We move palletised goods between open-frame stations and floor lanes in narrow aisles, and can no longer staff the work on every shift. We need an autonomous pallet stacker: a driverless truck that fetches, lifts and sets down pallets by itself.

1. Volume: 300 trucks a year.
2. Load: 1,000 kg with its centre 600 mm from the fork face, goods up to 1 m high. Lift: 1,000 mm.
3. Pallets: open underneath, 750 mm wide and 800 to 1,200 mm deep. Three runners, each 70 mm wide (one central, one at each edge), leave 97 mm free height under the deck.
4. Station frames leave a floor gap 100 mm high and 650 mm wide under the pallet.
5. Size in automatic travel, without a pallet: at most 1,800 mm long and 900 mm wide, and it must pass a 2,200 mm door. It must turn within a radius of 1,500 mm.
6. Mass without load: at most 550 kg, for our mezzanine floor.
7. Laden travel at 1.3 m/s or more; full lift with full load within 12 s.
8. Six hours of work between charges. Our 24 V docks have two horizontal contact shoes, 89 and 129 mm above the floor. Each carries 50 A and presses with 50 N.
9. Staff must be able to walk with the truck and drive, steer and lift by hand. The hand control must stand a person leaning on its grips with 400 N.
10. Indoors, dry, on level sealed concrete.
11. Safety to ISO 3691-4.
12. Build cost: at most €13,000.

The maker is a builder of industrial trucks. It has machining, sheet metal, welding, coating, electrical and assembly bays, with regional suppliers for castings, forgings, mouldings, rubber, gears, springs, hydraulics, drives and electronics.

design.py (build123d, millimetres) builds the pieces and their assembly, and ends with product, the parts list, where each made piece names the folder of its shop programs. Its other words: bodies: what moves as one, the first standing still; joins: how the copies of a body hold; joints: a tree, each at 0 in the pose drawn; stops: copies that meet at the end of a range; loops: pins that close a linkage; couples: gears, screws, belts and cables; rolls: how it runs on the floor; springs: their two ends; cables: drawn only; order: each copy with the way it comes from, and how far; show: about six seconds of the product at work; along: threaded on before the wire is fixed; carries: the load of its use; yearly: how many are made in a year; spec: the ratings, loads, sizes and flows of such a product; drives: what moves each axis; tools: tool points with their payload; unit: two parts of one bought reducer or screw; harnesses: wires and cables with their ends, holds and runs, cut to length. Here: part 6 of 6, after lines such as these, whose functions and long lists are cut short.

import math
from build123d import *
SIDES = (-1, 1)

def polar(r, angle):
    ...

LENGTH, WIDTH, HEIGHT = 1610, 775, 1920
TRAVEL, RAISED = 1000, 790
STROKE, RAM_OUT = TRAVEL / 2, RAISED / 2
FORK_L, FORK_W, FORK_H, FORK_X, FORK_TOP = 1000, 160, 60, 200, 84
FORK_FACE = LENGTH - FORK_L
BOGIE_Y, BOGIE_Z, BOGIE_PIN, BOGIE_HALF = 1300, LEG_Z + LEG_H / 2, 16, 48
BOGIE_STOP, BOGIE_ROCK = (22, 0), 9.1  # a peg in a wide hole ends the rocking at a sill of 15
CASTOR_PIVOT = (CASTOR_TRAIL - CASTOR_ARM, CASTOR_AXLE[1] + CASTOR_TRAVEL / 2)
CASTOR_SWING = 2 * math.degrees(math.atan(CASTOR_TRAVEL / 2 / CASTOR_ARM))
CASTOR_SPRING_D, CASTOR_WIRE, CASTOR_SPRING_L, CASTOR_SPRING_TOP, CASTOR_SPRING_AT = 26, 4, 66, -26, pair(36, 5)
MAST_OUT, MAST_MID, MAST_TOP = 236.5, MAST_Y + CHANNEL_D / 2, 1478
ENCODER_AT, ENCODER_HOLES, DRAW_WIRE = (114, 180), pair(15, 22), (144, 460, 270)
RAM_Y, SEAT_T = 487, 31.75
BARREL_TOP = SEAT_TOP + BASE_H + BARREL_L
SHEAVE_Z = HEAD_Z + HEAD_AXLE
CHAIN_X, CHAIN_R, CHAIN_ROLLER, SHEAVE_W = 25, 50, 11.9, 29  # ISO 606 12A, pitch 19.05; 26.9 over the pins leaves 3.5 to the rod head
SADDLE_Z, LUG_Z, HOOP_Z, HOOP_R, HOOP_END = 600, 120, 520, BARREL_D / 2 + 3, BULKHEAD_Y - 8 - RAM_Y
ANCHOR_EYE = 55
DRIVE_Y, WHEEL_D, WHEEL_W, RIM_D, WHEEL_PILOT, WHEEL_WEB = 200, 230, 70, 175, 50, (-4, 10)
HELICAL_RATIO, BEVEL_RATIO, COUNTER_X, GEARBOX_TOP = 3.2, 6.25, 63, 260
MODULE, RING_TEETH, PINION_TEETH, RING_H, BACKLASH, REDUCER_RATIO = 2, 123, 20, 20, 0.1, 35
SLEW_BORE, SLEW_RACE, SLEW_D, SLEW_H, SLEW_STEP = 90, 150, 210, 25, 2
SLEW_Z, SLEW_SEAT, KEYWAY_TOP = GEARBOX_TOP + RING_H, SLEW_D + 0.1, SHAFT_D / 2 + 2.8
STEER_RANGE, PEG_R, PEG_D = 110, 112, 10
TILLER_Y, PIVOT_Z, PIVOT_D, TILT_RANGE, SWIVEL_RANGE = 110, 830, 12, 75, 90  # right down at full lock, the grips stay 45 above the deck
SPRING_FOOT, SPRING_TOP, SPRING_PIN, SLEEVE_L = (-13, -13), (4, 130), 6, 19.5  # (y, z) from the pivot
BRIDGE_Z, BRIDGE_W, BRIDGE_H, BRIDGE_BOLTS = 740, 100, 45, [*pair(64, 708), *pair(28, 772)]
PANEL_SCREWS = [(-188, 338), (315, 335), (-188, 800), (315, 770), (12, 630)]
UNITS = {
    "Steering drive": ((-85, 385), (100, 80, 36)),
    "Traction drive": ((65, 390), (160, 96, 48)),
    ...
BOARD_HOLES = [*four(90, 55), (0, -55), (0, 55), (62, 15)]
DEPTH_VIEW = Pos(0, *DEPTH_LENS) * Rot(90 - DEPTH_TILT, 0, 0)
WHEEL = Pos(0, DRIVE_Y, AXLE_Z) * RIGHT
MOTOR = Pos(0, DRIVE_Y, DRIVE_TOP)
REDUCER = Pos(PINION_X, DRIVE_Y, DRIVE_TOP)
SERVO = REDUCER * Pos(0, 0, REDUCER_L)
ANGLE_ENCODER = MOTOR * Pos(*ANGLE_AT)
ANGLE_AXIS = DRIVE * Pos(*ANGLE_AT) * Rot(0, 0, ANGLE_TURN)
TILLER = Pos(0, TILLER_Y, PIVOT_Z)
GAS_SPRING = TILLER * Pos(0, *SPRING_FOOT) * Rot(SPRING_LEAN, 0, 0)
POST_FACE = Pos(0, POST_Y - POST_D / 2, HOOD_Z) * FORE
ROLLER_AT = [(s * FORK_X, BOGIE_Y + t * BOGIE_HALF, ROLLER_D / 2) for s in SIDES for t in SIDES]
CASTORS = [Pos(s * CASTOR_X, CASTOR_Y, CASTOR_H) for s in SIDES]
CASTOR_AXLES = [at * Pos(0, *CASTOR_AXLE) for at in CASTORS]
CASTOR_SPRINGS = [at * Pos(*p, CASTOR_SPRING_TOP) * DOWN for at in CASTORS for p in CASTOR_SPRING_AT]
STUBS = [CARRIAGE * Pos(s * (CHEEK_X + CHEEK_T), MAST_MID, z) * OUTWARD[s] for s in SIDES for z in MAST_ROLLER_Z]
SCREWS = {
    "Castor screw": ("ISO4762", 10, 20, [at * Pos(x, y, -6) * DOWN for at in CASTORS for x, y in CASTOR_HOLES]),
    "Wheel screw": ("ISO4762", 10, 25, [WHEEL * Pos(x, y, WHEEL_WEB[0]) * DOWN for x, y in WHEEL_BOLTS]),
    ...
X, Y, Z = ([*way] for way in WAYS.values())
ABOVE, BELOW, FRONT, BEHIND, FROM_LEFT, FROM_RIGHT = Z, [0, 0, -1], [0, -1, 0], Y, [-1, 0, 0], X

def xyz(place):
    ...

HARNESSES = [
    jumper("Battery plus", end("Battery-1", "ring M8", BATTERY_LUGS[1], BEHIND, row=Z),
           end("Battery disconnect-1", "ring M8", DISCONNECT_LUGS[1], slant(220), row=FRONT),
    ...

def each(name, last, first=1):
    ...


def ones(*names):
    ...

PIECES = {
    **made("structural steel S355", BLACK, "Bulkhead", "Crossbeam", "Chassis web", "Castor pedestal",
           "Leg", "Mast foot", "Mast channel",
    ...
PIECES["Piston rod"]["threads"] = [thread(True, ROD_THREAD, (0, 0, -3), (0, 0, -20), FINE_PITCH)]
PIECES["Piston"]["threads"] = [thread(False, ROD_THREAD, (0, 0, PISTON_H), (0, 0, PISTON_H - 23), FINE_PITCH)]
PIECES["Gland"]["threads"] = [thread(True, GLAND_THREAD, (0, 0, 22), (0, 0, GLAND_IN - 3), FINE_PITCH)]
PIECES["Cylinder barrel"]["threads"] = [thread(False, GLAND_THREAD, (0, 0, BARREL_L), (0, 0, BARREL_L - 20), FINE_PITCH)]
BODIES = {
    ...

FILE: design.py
    **{f"mast roller {k}": [f"Mast roller-{k}"] for k in (1, 2, 3, 4)},
    **{f"bogie {k}": [c for name in ("Bogie link", "Bogie bush", "Roller axle", "Roller spacer") for c in each(name, 2 * k, 2 * k - 1)]
       + [c for name in ("Roller bearing inner", "Roller shim", "Axle pin") for c in each(name, 4 * k, 4 * k - 3)] for k in (1, 2)},
    **{f"load roller {k}": [f"Load roller-{k}", *each("Roller bearing outer", 2 * k, 2 * k - 1)] for k in (1, 2, 3, 4)},
    **{f"castor {k}": [f"Castor fork-{k}", *each("Castor spring", 2 * k, 2 * k - 1)] for k in (1, 2)},
    **{f"castor arm {k}": [f"Castor arm-{k}"] for k in (1, 2)},
    **{f"castor wheel {k}": [f"Castor wheel-{k}"] for k in (1, 2)},
}


def joined(how, base, *others):
    return [[other, base, how] for other in others]


JOINS = [
    *joined("weld", "Bulkhead-1", *ones("Chassis plate", "Cylinder seat", "Saddle", "Saddle rib", "Bridge pad", "Switch post"),
            *each("Chassis web", 2), *each("Deck bracket", 2), *each("Leg", 2), *each("Mast channel", 2)),
    *joined("weld", "Chassis plate-1", "Battery tray-1", *each("Tie rail", 3),
            *each("Chassis web", 2), *each("Castor pedestal", 2), *each("Cover tab", 4)),
    *joined("weld", "Crossbeam-1", "Post seat-1", "Cable duct-1", *each("Mast channel", 2), *each("Beam strap", 2), *each("Seat gusset", 2)),
    *joined("weld", "Post seat-1", *each("Seat gusset", 2)),
    *joined("weld", "Cable duct-1", "Mast channel-1", "Duct cap-1"),
    *joined("weld", "Lower bar-1", "Centre plate-1", "Chain lug-1", "Switch vane-1", "Tie rail-5", *each("Fork blade", 2), *each("Fork rib", 2)),
    ["Centre plate-1", "Upper bar-1", "weld"], ["Cylinder barrel-1", "Cylinder base-1", "weld"],
    *joined("weld", "Post-1", "Post flange-1", *each("Post cheek", 2)), *joined("weld", "Deck-1", "Deck rib-1", *each("Deck lip", 2)),
    ["Saddle rib-1", "Saddle-1", "weld"], ["Upper skirt-1", "Lower skirt-1", "weld"],
    ["Switch post foot-1", "Switch post-1", "weld"], ["Contact plate-1", "Contact carrier-1", "weld"], ["Tilt cam-1", "Knuckle-1", "weld"],
    ["Seat grommet-1", "Post seat-1", "press"], ["Blanking plug-1", "Crossbeam-1", "press"],
    *joined("weld", "Tiller bridge-1", "Bridge foot-1", "Tie rail-4"),
    *joined("weld", "Tiller stem-1", "Knuckle-1", "Swivel lug-1"), *joined("weld", "Tiller arm-1", *each("Arm cheek", 2)),
    ["Drive tyre-1", "Wheel hub-1", "glue"],  # the polyurethane is cast on the primed rim
    ["Steering peg-1", "Ring gear-1", "press"], ["Post bush-1", "Switch post-1", "press"],
    *joined("press", "Encoder gear pin-1", "Encoder gear-1", "Angle encoder shaft-1"),
    *joined("press", "Stem housing-1", *each("Stem bush", 2)),
    ["Gas spring pin-1", "Knuckle-1", "press"], ["Handlebar pin-1", "Tiller arm-1", "press"],
    *joined("press", "Rod head-1", "Sheave axle-1", "Spring pin-3"), ["Rod wiper-1", "Gland-1", "press"],
    *joined("press", "Electrical panel-1", *each("Standoff", len(BOARD_HOLES))),
    *joined("press", "Handlebar-1", *each("Grip", 2)), ["Belly button-1", "Tiller head-1", "snap"],
    *joined("clamp", "Handlebar-1", *each("Throttle", 2)),  # only its base is clamped; the sprung wheel is drawn in one with it
    ["Safety edge-1", "Bumper rail-1", "glue"], ["Battery mat-1", "Battery tray-1", "glue"], ["Tie mount-1", "Steering stator-1", "glue"],
    ["Pallet-1", "Fork blade-1", "rests"], ["Pallet-1", "Fork blade-2", "rests"], ["Carton-1", "Pallet-1", "rests"],
]
for k in (1, 2):
    JOINS += joined("weld", f"Leg-{k}", f"Mast channel-{k}", f"Mast foot-{k}", "Cylinder seat-1")
    JOINS += joined("weld", f"Mast channel-{k}", f"Mast foot-{k}", f"Beam strap-{k}")
    JOINS += joined("weld", f"Fork blade-{k}", f"Fork rib-{k}", f"Fork conduit-{k}")
    JOINS += joined("weld", f"Heel block-{k}", f"Fork blade-{k}", f"Fork rib-{k}", "Lower bar-1")
    JOINS += joined("weld", f"Fork shank-{k}", f"Heel block-{k}", f"Shank cap-{k}", "Upper bar-1")
    JOINS += joined("weld", f"Carriage cheek-{k}", *each("Roller stub", 2 * k, 2 * k - 1))
    for plate in each("Heel plate", 2 * k, 2 * k - 1):
        JOINS += joined("weld", plate, f"Fork blade-{k}", f"Heel block-{k}", f"Fork shank-{k}", "Lower bar-1")
    for bar in ones("Lower bar", "Upper bar"):
        JOINS += joined("weld", bar, f"Edge strip-{k}", f"Carriage cheek-{k}")
    JOINS += joined("press", f"Leg-{k}", f"Spring pin-{k}", f"Bogie peg-{k}")
    JOINS += [[f"Sheave bearing outer-{k}", f"Sheave-{k}", "press"], [f"Sheave bearing inner-{k}", "Sheave axle-1", "press"]]
for k in (1, 2, 3, 4):
    links = each("Bogie link", 2) if k < 3 else each("Bogie link", 4, 3)
    JOINS += joined("press", f"Load roller-{k}", *each("Roller bearing outer", 2 * k, 2 * k - 1))
    JOINS += [[f"Bogie bush-{k}", f"Bogie link-{k}", "press"]]
    for pin, link in zip(each("Axle pin", 2 * k, 2 * k - 1), links):
        JOINS += joined("press", pin, link, f"Roller axle-{k}")


def hinge(name, on, moves, at, axis, **more):
    return {"name": name, "type": "hinge", "on": on, "moves": moves, "at": list(at), "axis": axis, **more}


def slide(name, on, moves, at, axis, travel):
    return {"name": name, "type": "slide", "on": on, "moves": moves, "at": list(at), "axis": axis, "range": travel}

JOINTS = [
    # The steering peg meets a stop sleeve 2 degrees beyond each end of the controller's range
    hinge("steer", "frame", "steering", (0, DRIVE_Y, SLEW_Z + SLEW_H / 2), Z, range=[-STEER_RANGE, STEER_RANGE]),
    hinge("traction", "steering", "drive wheel", WHEEL.position, X),
    slide("lift", "frame", "carriage", (0, MAST_MID, RAISED + FORK_TOP), Z, [-RAISED, TRAVEL - RAISED]),
    slide("ram", "frame", "ram", (0, RAM_Y, BARREL_TOP), Z, [-RAM_OUT, STROKE - RAM_OUT]),
    hinge("countershaft", "steering", "countershaft", (COUNTER_X, DRIVE_Y, WHEEL_D), Z),
    hinge("traction rotor", "steering", "traction rotor", MOTOR.position, Z),
    hinge("pinion", "frame", "pinion", REDUCER.position, Z),
    hinge("steering rotor", "frame", "steering rotor", SERVO.position, Z),
    hinge("encoder gear", "frame", "encoder gear", ANGLE_ENCODER.position, Z),
    hinge("tiller swivel", "frame", "tiller stem", (0, TILLER_Y, BRIDGE_Z), Z, range=[-SWIVEL_RANGE, SWIVEL_RANGE], holds_by="hand"),
    # A hand pulls it down; the gas spring lifts it, 6 N m against 3.5 of weight, and holds it on the upright stop
    hinge("tiller tilt", "tiller stem", "tiller", TILLER.position, X, range=[0, TILT_RANGE], holds_by="hand"),
    hinge("gas spring swing", "tiller stem", "gas spring rod", GAS_SPRING.position, X),
    slide("gas spring stroke", "gas spring rod", "gas spring barrel", GAS_SPRING.position, list(Plane(GAS_SPRING).z_dir), [-34, 4]),
    *[hinge(f"sheave {k}", "ram", f"sheave {k}", (s * CHAIN_X, RAM_Y, SHEAVE_Z), X) for k, s in enumerate(SIDES, 1)],
    *[hinge(f"mast roller {k}", "carriage", f"mast roller {k}", at.position, X) for k, at in enumerate(STUBS, 1)],
    *[hinge(f"bogie {k}", "frame", f"bogie {k}", (s * FORK_X, BOGIE_Y, BOGIE_Z), X, range=[-BOGIE_ROCK, BOGIE_ROCK], holds_by="load")
      for k, s in enumerate(SIDES, 1)],
    *[hinge(f"load roller {k}", f"bogie {(k + 1) // 2}", f"load roller {k}", at, X) for k, at in enumerate(ROLLER_AT, 1)],
    *[hinge(f"castor {k}", "frame", f"castor {k}", at.position, Z) for k, at in enumerate(CASTORS, 1)],
    *[hinge(f"castor arm {k}", f"castor {k}", f"castor arm {k}", (at * Pos(0, *CASTOR_PIVOT)).position, X, range=[0, CASTOR_SWING])
      for k, at in enumerate(CASTORS, 1)],
    *[hinge(f"castor wheel {k}", f"castor arm {k}", f"castor wheel {k}", at.position, X) for k, at in enumerate(CASTOR_AXLES, 1)],
]


def put(copies, way=None, travel=60):
    copies = [copies] if isinstance(copies, str) else copies
    return {"put": copies, "from": way, "travel": travel} if way else {"put": copies}


def both_sides(*names, first=1, travel=60):
    """One copy from the left, the next from the right."""
    return [put([f"{name}-{first + k}" for name in names], way, travel) for k, way in enumerate((FROM_LEFT, FROM_RIGHT))]


def drive_in(name, first=1, last=None, travel=None):
    """Steps that drive these screws along their own axes."""
    length, places = SCREWS[name][2:]
    ways = {}
    for k, place in list(enumerate(places, 1))[first - 1:last]:
        ways.setdefault(tuple(round(c, 4) + 0.0 for c in Plane(place).z_dir), []).append(f"{name}-{k}")
    return [put(copies, list(way), travel or length + 12) for way, copies in ways.items()]


def bolt_lugs(d, last, first, way, travel):
    return [put(each(f"Terminal {name} M{d}", last, first), way, travel) for name in ("washer", "nut")]


def group(name, *steps):
    return {"group": name, "steps": list(steps)}


ORDER = [
    # Chassis and mast, in the welding jig
    put("Bulkhead-1"), put(each("Leg", 2), BEHIND), put(each("Mast channel", 2), BEHIND), *both_sides("Mast foot"),
    put("Cylinder seat-1", BELOW), put(ones("Saddle", "Switch post"), BEHIND), put("Switch post foot-1", FRONT),
    put("Saddle rib-1", BEHIND), put(ones("Chassis plate", "Bridge pad"), FRONT),
    put(each("Chassis web", 2), FRONT), put(each("Castor pedestal", 2) + each("Cover tab", 4, 3), BELOW),
    put(each("Cover tab", 2), ABOVE), put(["Battery tray-1", "Tie rail-3"], ABOVE),
    put(each("Tie rail", 2), BELOW), put(each("Deck bracket", 2), FRONT),
    put("Crossbeam-1", FRONT), *both_sides("Beam strap"), put("Post seat-1", ABOVE),
    put(each("Seat gusset", 2), FRONT), put("Cable duct-1", FRONT), put("Duct cap-1", FROM_LEFT),
    # Load rollers and castors
    *[group(f"roller {k}", put(f"Load roller-{k}"),
            put([f"Roller bearing {race}-{2 * k - 1}" for race in ("outer", "inner")], FROM_LEFT), put(f"Roller spacer-{k}", FROM_RIGHT),
            put([f"Roller bearing {race}-{2 * k}" for race in ("outer", "inner")], FROM_RIGHT), put(f"Roller axle-{k}", FROM_RIGHT, 90),
            *both_sides("Roller shim", first=2 * k - 1)) for k in (1, 2, 3, 4)],
    *[group(f"link {k}", put(f"Bogie link-{k}"), put(f"Bogie bush-{k}", FROM_RIGHT)) for k in (1, 2, 3, 4)],
    *[group(f"bogie {k}", put(f"@link {2 * k - 1}"), put(f"@roller {2 * k - 1}", FROM_RIGHT), put(f"@roller {2 * k}", FROM_RIGHT),
            put(f"@link {2 * k}", FROM_RIGHT), put(each("Axle pin", 4 * k, 4 * k - 3), ABOVE)) for k in (1, 2)],
    put("@bogie 1", ABOVE, 90), put("@bogie 2", ABOVE, 90), *both_sides("Bogie pin", travel=145),
    put(each("Spring pin", 2), ABOVE), *both_sides("Bogie peg"),
    put(each("Castor shim", 2), BELOW),
    *[put([f"Castor {name}-{k}" for name in ("plate", "fork", "arm", "wheel")] + each("Castor spring", 2 * k, 2 * k - 1), BELOW) for k in (1, 2)],
    *drive_in("Castor screw", travel=170),
    # Lift cylinder and sheaves
    put("Post bush-1", BELOW), put(ones("Grommet", "Conduit clip"), BEHIND), *drive_in("Clip screw", 1, 1),
    put("Height encoder-1", BEHIND), *drive_in("Encoder screw"), put("Forks low switch-1", FRONT, 30), put("Sensor nut-3", FRONT, 30),
    put(each("Anchor lock nut", 2), ABOVE), put(each("Chain anchor", 2), ABOVE), put(each("Anchor nut", 2), BELOW),
    group("piston", put("Piston-1"), put("Guide ring-1", ABOVE), put("Piston seal-1", BELOW), put("Piston rod-1", ABOVE)),
    group("gland", put("Gland-1"), put("Gland back-up ring-1", BELOW), put("Gland O-ring-1", BELOW), put("Rod wiper-1", ABOVE)),
    *[group(f"sheave {k}", put(f"Sheave-{k}"), put([f"Sheave bearing outer-{k}", f"Sheave bearing inner-{k}"], way), put(f"Bore circlip-{k}", way))
      for k, way in ((1, FROM_LEFT), (2, FROM_RIGHT))],
    group("sheave head", put("Rod head-1"), put("Sheave axle-1", FROM_RIGHT), *both_sides("Sheave spacer"),
          put("@sheave 1", FROM_LEFT), put("@sheave 2", FROM_RIGHT), *both_sides("Axle circlip")),
    group("cylinder", put("Cylinder base-1"), put("Cylinder barrel-1", ABOVE),
          put("Burst valve-1", FRONT), put("@piston", ABOVE, 200), put("@gland", ABOVE, 490)),
    {"put": ["@cylinder"], "path": [[0, 0, 20], [0, 150, 0]]}, put("Cylinder hoop-1", BEHIND, 130), put(each("Hoop nut", 2), FRONT, 20),
    put("Hose elbow-1", FRONT), put("Hose clip-1", FROM_RIGHT, 20), *drive_in("Clip screw", 3),
    # Drive and steering unit
    group("wheel", put("Wheel hub-1"), put("Drive tyre-1", FROM_LEFT, 80)),  # cast in place
    group("steering gear", put(ones("Steering reducer", "Reducer output", "Reducer input")),
          put("Pinion key-1", FROM_RIGHT), put("Pinion-1", BELOW), put("Pinion washer-1", BELOW), *drive_in("Pinion screw")),
    group("drive plate", put("Drive plate-1"), put(each("Stop sleeve", 4, 3), BELOW), *drive_in("Stop screw", 3),
          put(ones("Angle encoder", "Angle encoder shaft"), ABOVE), *drive_in("Angle encoder screw"),
          put("Encoder gear-1", BELOW), put("Encoder gear pin-1", list(Plane(ANGLE_AXIS).y_dir), 25)),
    group("traction motor", put(ones("Traction stator", "Traction rotor", "Traction brake", "Brake disc", "Traction encoder")),
          put("Gearbox input-1", BELOW), *drive_in("Input screw")),
    group("drive unit", put(ones("Gearbox housing", "Gearbox countershaft", "Gearbox output")),
          put("@wheel", FROM_LEFT, 110), *drive_in("Wheel screw"),
          put("Ring gear-1", ABOVE), put("Steering peg-1", ABOVE),
          put(ones("Slewing bearing inner", "Slewing bearing outer"), ABOVE), *drive_in("Ring screw"),
          put("@drive plate", ABOVE), *drive_in("Slewing screw"), put("Zero switch-1", ABOVE), put("Sensor nut-1", ABOVE),
          put("@steering gear", ABOVE, 80), *drive_in("Reducer screw"),
          put(ones("Steering stator", "Steering rotor", "Steering encoder"), ABOVE), *drive_in("Servo screw"),
          put("Hub set screw-2", FROM_RIGHT, 30), put("Tie mount-1", FRONT), put("@traction motor", ABOVE, 90), *drive_in("Motor screw")),
    put("@drive unit", ABOVE, 320), *drive_in("Drive screw"),
    # Carriage
    group("wire peg", put("Wire peg-1"), put("Peg nut-1", FROM_RIGHT)),
    group("carriage", put("Lower bar-1"), put(each("Carriage cheek", 2), FRONT),
          put(each("Edge strip", 2), ABOVE), put("Upper bar-1", BEHIND), put(each("Fork blade", 2), BELOW),
          put(each("Fork rib", 2), BELOW), put(each("Heel block", 2), BEHIND), put(each("Fork shank", 2), BEHIND), put(each("Heel plate", 4), BELOW, 200),
          put(each("Shank cap", 2), ABOVE), put(each("Fork conduit", 2), BELOW),
          put("Centre plate-1", BEHIND), put(ones("Chain lug", "Switch vane"), FRONT),
          put("Tie rail-5", ABOVE), put("Conduit clip-2", FROM_RIGHT), *drive_in("Clip screw", 2, 2),
          *[put(each("Roller stub", k + 1, k), way) for k, way in ((1, FROM_LEFT), (3, FROM_RIGHT))],
          *[put([f"{name}-{k}" for name in names], FROM_LEFT if k < 3 else FROM_RIGHT) for k in (1, 2, 3, 4)
            for names in (("Mast roller", "Mast roller inner"), ("Roller circlip",), ("Thrust pad",))],
          *[put(each(name, k + 1, k), way) for name in ("Pad set screw", "Pad lock nut") for k, way in ((1, FROM_RIGHT), (3, FROM_LEFT))],
          put(each("Fork tip sensor", 2), BELOW), *drive_in("Eye screw"), put("Pallet camera-1", BEHIND),
          *drive_in("Camera screw"), put("Pallet sensor-1", BEHIND), put("Sensor nut-2", BEHIND),
          put("Sensor hub-1", FRONT), *drive_in("Hub screw"), put("@wire peg", FROM_LEFT),
          put(each("Anchor lock nut", 4, 3), ABOVE), put(each("Chain anchor", 4, 3), ABOVE), put(each("Anchor nut", 4, 3), BELOW)),
    put("@carriage", ABOVE, 680), put(each("Stop sleeve", 2), ABOVE), *drive_in("Stop screw", 1, 2),
    put("@sheave head", ABOVE, 400), put("Spring pin-3", FROM_RIGHT), put("Chain guard-1", ABOVE), *drive_in("Guard screw"),
    # Power pack and electrical panel
    put("Battery mat-1", ABOVE), put("Battery clamp-1", ABOVE), *drive_in("Clamp screw", 1, 2),
    group("panel", put("Electrical panel-1"), put(each("Standoff", len(BOARD_HOLES)), BEHIND), put(ones(*UNITS), FRONT), *drive_in("Unit screw"),
          put(each("Lacing bar", 2), FRONT), *drive_in("Lacing screw"),
          put(each("Bus link", 3), FRONT), put(each("Link washer", 6), FRONT), put(each("Link nut", 6), FRONT), put("IO board-1", FRONT),
          *drive_in("Board screw"), put(each("Panel spacer", len(PANEL_SCREWS)), BEHIND)),
    {"put": ["@panel"], "path": [[0, -3, 0], [0, 0, 15], [0, -32, 0], [-15, 0, 0], [0, 0, 520]]},
    *drive_in("Panel screw", travel=400),
    put(ones("Pump manifold", "Oil tank", "Pump motor", "Lowering valve", "Flow regulator"), FRONT, 400),
    *drive_in("Pack screw"), put("Speaker-1", ABOVE), *drive_in("Speaker screw"),
    # Deck and tiller
    group("deck", put("Deck-1"), put("Deck rib-1", BELOW), put(each("Deck lip", 2), BELOW),
          put(ones("Emergency stop button", "Mode selector") + each("Push button", 2), ABOVE), put(each("Panel nut", 4), BELOW),
          put("Battery disconnect-1", BELOW), *drive_in("Disconnect screw"), put("Disconnect knob-1", ABOVE)),
    {"put": ["@deck"], "path": [[0, -42, 0], [0, 0, 120]]}, *drive_in("Deck screw"),
    group("stem", put("Tiller stem-1"), put("Knuckle-1", ABOVE), put("Tilt cam-1", ABOVE), put("Swivel lug-1", BEHIND)),
    group("arm", put("Tiller arm-1"), *both_sides("Arm cheek"), put("Tiller switch-1", BELOW), *drive_in("Tiller switch screw")),
    group("tiller", put("Bridge foot-1"), put("Tiller bridge-1", FRONT), put("Tie rail-4", BELOW),
          put("Stem housing-1", ABOVE, 70), *drive_in("Housing screw"),
          put(each("Housing nut", 4), BELOW, 70), put("Stem bush-1", ABOVE), put("Stem bush-2", BELOW),
          *drive_in("Swivel stop screw"), put("@stem", ABOVE, 130), put("Stem circlip-1", BELOW),
          put(ones("Tiller encoder", "Tiller encoder hub"), BELOW, 80),
          put("Hub set screw-1", FRONT), *drive_in("Tether screw"), put(ones("Gas spring barrel", "Gas spring rod"), ABOVE),
          put(each("Eye sleeve", 2), FRONT), put("Gas spring pin-1", FROM_RIGHT, 70),
          put("@arm", ABOVE, 170), put("Pivot pin-1", FROM_RIGHT, 80), *both_sides("Pivot clip"),
          put(each("Eye sleeve", 4, 3), ABOVE, 160), put("Gas spring axle-1", FROM_RIGHT, 70), *both_sides("Axle clip"),
          put("Tiller head-1", ABOVE), put("Handlebar-1", FROM_RIGHT, 250), put("Handlebar pin-1", BEHIND, 80),
          *both_sides("Throttle", travel=130), *both_sides("Grip", travel=110)),
    put("@tiller", FRONT, 400), *drive_in("Bridge screw", 1, 2, 400), *drive_in("Bridge screw", 3, 4, 200),
    put(ones("Safety controller", "Safety expansion"), FRONT, 300), *drive_in("Controller screw", travel=120),
    # Sensors and screen
    *[step for k in (1, 2) for step in (
        group(f"scanner {k}", put(f"Scanner bracket-{k}"), put([f"Safety scanner-{k}", f"Scanner window-{k}"], BELOW),
              *drive_in("Scanner screw", 2 * k - 1, 2 * k)), put(f"@scanner {k}", BELOW))],
    *drive_in("Scanner foot screw"),
    # The leads of lidar, depth camera and lamps are drawn in while beam and post seat are open; the post is lowered over them
    put(ones("Seat grommet", "Blanking plug"), ABOVE),
    group("post", put("Post flange-1"), put("Post-1", ABOVE), *both_sides("Post cheek")), put("@post", ABOVE), *drive_in("Post screw"),
    group("hood", put("Camera hood-1"), put("Depth camera-1", list(Plane(POST_FACE * DEPTH_VIEW).z_dir)), *drive_in("Depth camera screw")),
    put("@hood", FRONT), *drive_in("Hood screw"),
    group("lidar", put("Post cap-1"), put(ones("Lidar", "Lidar window", "Lidar port cover"), ABOVE), *drive_in("Lidar screw")),
    *[group(f"wing {k}", put(f"Wing-{k}"), put(f"Turn lamp-{k}", BELOW), *drive_in("Lamp screw", 2 * k - 1, 2 * k)) for k in (1, 2)],
    put("@lidar", ABOVE), put("@wing 1", FROM_LEFT), put("@wing 2", FROM_RIGHT), *drive_in("Cap screw"),
    group("screen", put(ones("Screen", "Screen glass")), put("Screen bracket-1", BEHIND), *drive_in("Screen screw"), put(each("Aerial", 2), ABOVE)),
    put("@screen", FRONT), *drive_in("Bracket screw"),
    # Charging contacts, with their cables bolted on at the bench
    *[group(f"strip {k}", put(f"Charging strip-{k}"), *drive_in("Strip screw", 2 * k - 1, 2 * k), put(each("Stud nut", 2 * k, 2 * k - 1), BEHIND))
      for k in (1, 2)],
    group("contacts", put("Contact insulator-1"), put("@strip 1", FRONT), put("@strip 2", FRONT), put(each("Strip nut", 4), BEHIND)),
    group("carrier", put("Contact carrier-1"), put("Contact plate-1", FRONT), put("@contacts", FRONT), *drive_in("Insulator screw"),
          put("Charging socket-1", FRONT), put("Socket nut-1", BEHIND), *bolt_lugs(6, 8, 6, BEHIND, 60)),
    put("@carrier", FRONT), *drive_in("Carrier screw"),
    # With the harnesses laid: terminal nuts, battery, skirt and cover
    *bolt_lugs(8, 14, 1, FRONT, 30), *bolt_lugs(8, 16, 15, FROM_RIGHT, 20), *bolt_lugs(6, 5, 1, FRONT, 30),
    put("Battery-1", FRONT, 330), put("Battery clamp-2", FRONT), *drive_in("Clamp screw", 3, 4),
    *bolt_lugs(8, 18, 17, FRONT, 300), *bolt_lugs(8, 20, 19, ABOVE, 30),
    put("Belly button-1", ABOVE), put("Tiller keypad-1", BEHIND), *drive_in("Keypad screw"),
    {"put": ["Lift limit switch-1"], "path": [[0, 0, 45], [0, -200, 0]]}, *drive_in("Switch screw"),
    group("skirt", put("Lower skirt-1"), put("Upper skirt-1", ABOVE), put("Bumper rail-1", BELOW),
          *drive_in("Rail screw"), put("Safety edge-1", FRONT, 400)),
    put("@skirt", FRONT, 400), *drive_in("Skirt screw"), put("Cover-1", FRONT, 420), *drive_in("Cover screw"),
    put("Pallet-1", ABOVE, 130), put("Carton-1", ABOVE),
]


def chain_way(x):
    over = [["ram", [x, RAM_Y - u, SHEAVE_Z + v], [0, v / CHAIN_R, u / CHAIN_R]] for u, v in (polar(CHAIN_R, a) for a in range(0, 181, 45))]
    return [["frame", [x, RAM_Y - CHAIN_R, SADDLE_Z + ANCHOR_EYE], Z], *over, ["carriage", [x, RAM_Y + CHAIN_R, RAISED + LUG_Z + ANCHOR_EYE], BELOW]]


product = {
    "name": "Autonomous pallet stacker robot",
    "yearly": 300,
    "pieces": PIECES,
    "bodies": BODIES,
    "joins": JOINS,
    "joints": JOINTS,
    "stops": [{"joint": "ram", "at": -RAM_OUT, "between": ones("Piston", "Cylinder base")},
              {"joint": "ram", "at": STROKE - RAM_OUT, "between": ones("Piston", "Gland")},
              {"joint": "lift", "at": TRAVEL - RAISED, "between": ["Mast roller-2", "Stop sleeve-1"]},
              *[{"joint": f"bogie {k}", "at": s * BOGIE_ROCK, "between": [f"Bogie link-{link}", f"Bogie peg-{k}"]}
                for k, link in ((1, 1), (2, 4)) for s in SIDES],
              *[{"joint": f"castor arm {k}", "at": at, "between": [f"Castor arm-{k}", f"Castor fork-{k}"]} for k in (1, 2) for at in (0, CASTOR_SWING)],
              *[{"joint": "tiller tilt", "at": at, "between": ones("Tiller arm", "Knuckle")} for at in (0, TILT_RANGE)],
              *[{"joint": "tiller swivel", "at": s * SWIVEL_RANGE, "between": ["Swivel lug-1", f"Swivel stop screw-{k}"]}
                for k, s in zip((2, 1), SIDES)]],
    "springs": [{"copy": f"Castor spring-{n}", "from": [f"castor {(n + 1) // 2}", xyz(at)],
                 "to": [f"castor arm {(n + 1) // 2}", xyz(at * Pos(0, 0, CASTOR_SPRING_L))]} for n, at in enumerate(CASTOR_SPRINGS, 1)],
    "loops": [{"between": ["gas spring barrel", "tiller"], "at": list((TILLER * Pos(0, *SPRING_TOP)).position), "axis": X}],
    "couples": [
        {"follows": "pinion", "drive": "steer", "ratio": -RING_TEETH / PINION_TEETH, "between": ones("Pinion", "Ring gear")},
        {"follows": "encoder gear", "drive": "steer", "ratio": -RING_TEETH / PINION_TEETH, "between": ones("Encoder gear", "Ring gear")},
        {"follows": "steering rotor", "drive": "pinion", "ratio": REDUCER_RATIO, "between": ones("Reducer input", "Reducer output"), "unit": True},
        {"follows": "countershaft", "drive": "traction", "ratio": -BEVEL_RATIO,
         "between": ones("Gearbox countershaft", "Gearbox output"), "unit": True},
        {"follows": "traction rotor", "drive": "countershaft", "ratio": -HELICAL_RATIO,
         "between": ones("Gearbox input", "Gearbox countershaft"), "unit": True},
        {"follows": "ram", "drive": "lift", "ratio": 0.5, "cable": True},
    ],
    "drives": [
        {"joint": "traction", "by": ones("Traction stator", "Traction rotor"),
         "rated": 90, "peak": 220, "speed": 750, "brake": True, "with": "steer"},  # 1.5 m/s
        {"joint": "steer", "by": ones("Steering stator", "Steering rotor"), "rated": 230, "peak": 460, "speed": 84},
        # 140 bar at the relief valve gives 28 kN on the piston and half of it at the forks; the check valve holds the load
        {"joint": "lift", "by": ones("Cylinder base", "Piston rod"), "rated": 12000, "peak": 14000, "speed": 100},
    ],
    "tools": [{"on": "Fork blade-1", "at": [-FORK_X, FORK_FACE + 600, RAISED + FORK_TOP], "payload_kg": 500},
              {"on": "Fork blade-2", "at": [FORK_X, FORK_FACE + 600, RAISED + FORK_TOP], "payload_kg": 500}],
    "rolls": {"along": Y, "driven_by": "traction",
              "wheels": [["traction", "Drive tyre-1"], *[[f"load roller {k}", f"Load roller-{k}"] for k in (1, 2, 3, 4)],
                         *[[f"castor wheel {k}", f"Castor wheel-{k}"] for k in (1, 2)]]},
    # Rails
    #   BATTERY   LiFePO4 pack, 24 V, 110 A, 190 A peak: disconnect, 200 A fuse, main contactor, drive fuses; 50 mm2
    #   TRACTION  80 A fuse, 24 V 70 A, 25 mm2     STEERING  25 A fuse, 24 V 17 A, AWG12     PUMP  100 A fuse, 24 V 70 A, 110 A for 10 s, 35 mm2
    #   DOCK      strips, 29 V 50 A, dead unless docked: charge contactor, 60 A fuse; 16 mm2
    #   SOCKET    29 V 50 A by its own 60 A fuse and no contactor, so that a charger wakes a flat pack; its pilot contact bars travel; 16 mm2
    #   VIN       10 A fuse, 24 V 6 A to the IO board (J1), which fuses the converter (J2, 12 V 3 A for the computer), the PoE switch (J3, 1.7 A),
    #             its own 24 V (4 A: safety controller, 5 V, 3.3 V, and 100 ohms that precharge the drives) and the sensors (1.5 A)
    #   SAFE, PUMP_FEED, LOWER_FEED   24 V 2 A each, tested outputs of the safety controller, for main contactor, pump contactor and lowering valve.
    #             The last two are live only during a lift or a descent; the board switches each coil's return as well, and reads it back
    # Users
    #   Traction motor, brake, encoder: traction drive, by "Traction phase U, V, W", "Traction encoder"; CAN and STO from J6, "Right loom".
    #     Its brake output reaches the coil only through both poles of the safety controller's relay: "Right loom", then "Traction brake"
    #   Steering motor, encoder: steering drive, by "Steering motor", "Steering encoder"; CAN and STO from J7, zero switch to J13, "Steering control"
    #   Pump contactor, lowering valve: J5, "Hydraulic coils". Contactors, mirror contact, precharge: J4, "Contactor coils". Speaker: J12, "Left loom"
    #   Height encoder: J15, "Right loom". Limit switch: J14; fork-tip and pallet sensors: hub, J19; both "Carriage"
    #   Tiller encoder: J16, "Tiller encoder". Keypad with throttles: J17, "Tiller". Computer and battery: J18, "CAN"
    #   Turn lamps: safety controller, "Post"; both flash before a start and in travel, one alone before and in a turn
    #   Lidar, both cameras, screen, scanner data and computer: the network switch, by their Cat6 cables. There is no fan
    # Safety controller (ISO 3691-4). Stop, reset, start and mode ("Deck"), tiller switch and belly button ("Tiller"), speed ("Safety encoder"),
    # steering angle ("Angle encoder") and the forks-low switch ("Right loom") end on it;
    # edge and pilot (J9), scanners (J10, J11) and its outputs cross the IO board as plain tracks ("Safety sensors", "Safety outputs"), under test pulses
    #   Stop button or edge: DRIVE_RUN and the hydraulic feeds drop; STO, brake and main contactor follow at standstill, 1.2 s later at most.
    #     It latches until RESET, which it takes only with the mirror contact closed
    #   Scanner or fork tip: DRIVE_RUN drops and the motor brakes, in 1.0 m from 1.5 m/s laden, 0.1 s of delay included; then STO and brake.
    #     The main contactor stays in
    #   It watches every stopping ramp and speed limit. If the drive misses one, it sets STO and opens the brake relay:
    #     the spring brake's 12 N m give 1.40 m/s2 laden, 1.2 m from 1.5 m/s with 0.25 s of delay. The fast field is 1.5 m long
    #   FIELD_1 to 3 choose the fields by safe speed and safe steering angle, which together give the direction: fast, slow, left, right,
    #     forks first, docking. The angle must agree with the zero switch at each pass, and with the steering motor's encoder within 3 degrees
    #   Speed limits: 1.5 m/s only while LOW_A and LOW_B show the forks under LOW_LIFT; 0.8 m/s beyond 15 degrees of steer;
    #     0.3 m/s with the forks higher (0.2 m/s2 in a turn, where 1.0 would tip it at full load and height), forks first, and docking
    #   Manual: the key mutes the scanners. It enforces 0.3 m/s toward the operator, which stops in 49 mm, and 1 m/s away with the forks low;
    #     the truck brakes with the tiller outside DRIVE_ZONE, and the belly button allows only travel away from the operator
    # Two 12A roller chains, 31 kN each against 5.3 kN, are drawn as cords; the third is the height encoder's wire
    "cables": [*[{"d": CHAIN_ROLLER, "finish": "blackened steel", "through": chain_way(s * CHAIN_X)} for s in SIDES],
               {"d": 1, "finish": "steel", "through": [["frame", [*DRAW_WIRE[:2], ENCODER_AT[1] + 40], Z],
                       ["carriage", [*DRAW_WIRE[:2], RAISED + DRAW_WIRE[2] - 3], Z]]}],
    "harnesses": HARNESSES,
    "order": ORDER,
    "show": [{"move": {"lift": -700}, "seconds": 1.5}, {"move": {"traction": 360}, "seconds": 1.2},
             {"move": {"steer": 80, "tiller swivel": 45, "tiller tilt": 45}, "seconds": 1},
             {"move": {"steer": 0, "tiller swivel": 0, "tiller tilt": 0}, "seconds": 1}, {"move": {"traction": 0}, "seconds": 1.2},
             {"move": {"lift": TRAVEL - RAISED}, "seconds": 1.5}, {"move": {"lift": 0}, "seconds": 0.6}],
    "carries": [{"on": each("Fork blade", 2), "newtons": 9810}],
    "spec": {"size": [LENGTH, WIDTH, HEIGHT], "grams": 490000, "volts": 24, "watts": 400, "run_hours": 6, "mates": [["Screen bracket-1", "VESA 100"]],
             "loads": [{"in": "Cylinder barrel-1", "bar": 140}]},
}
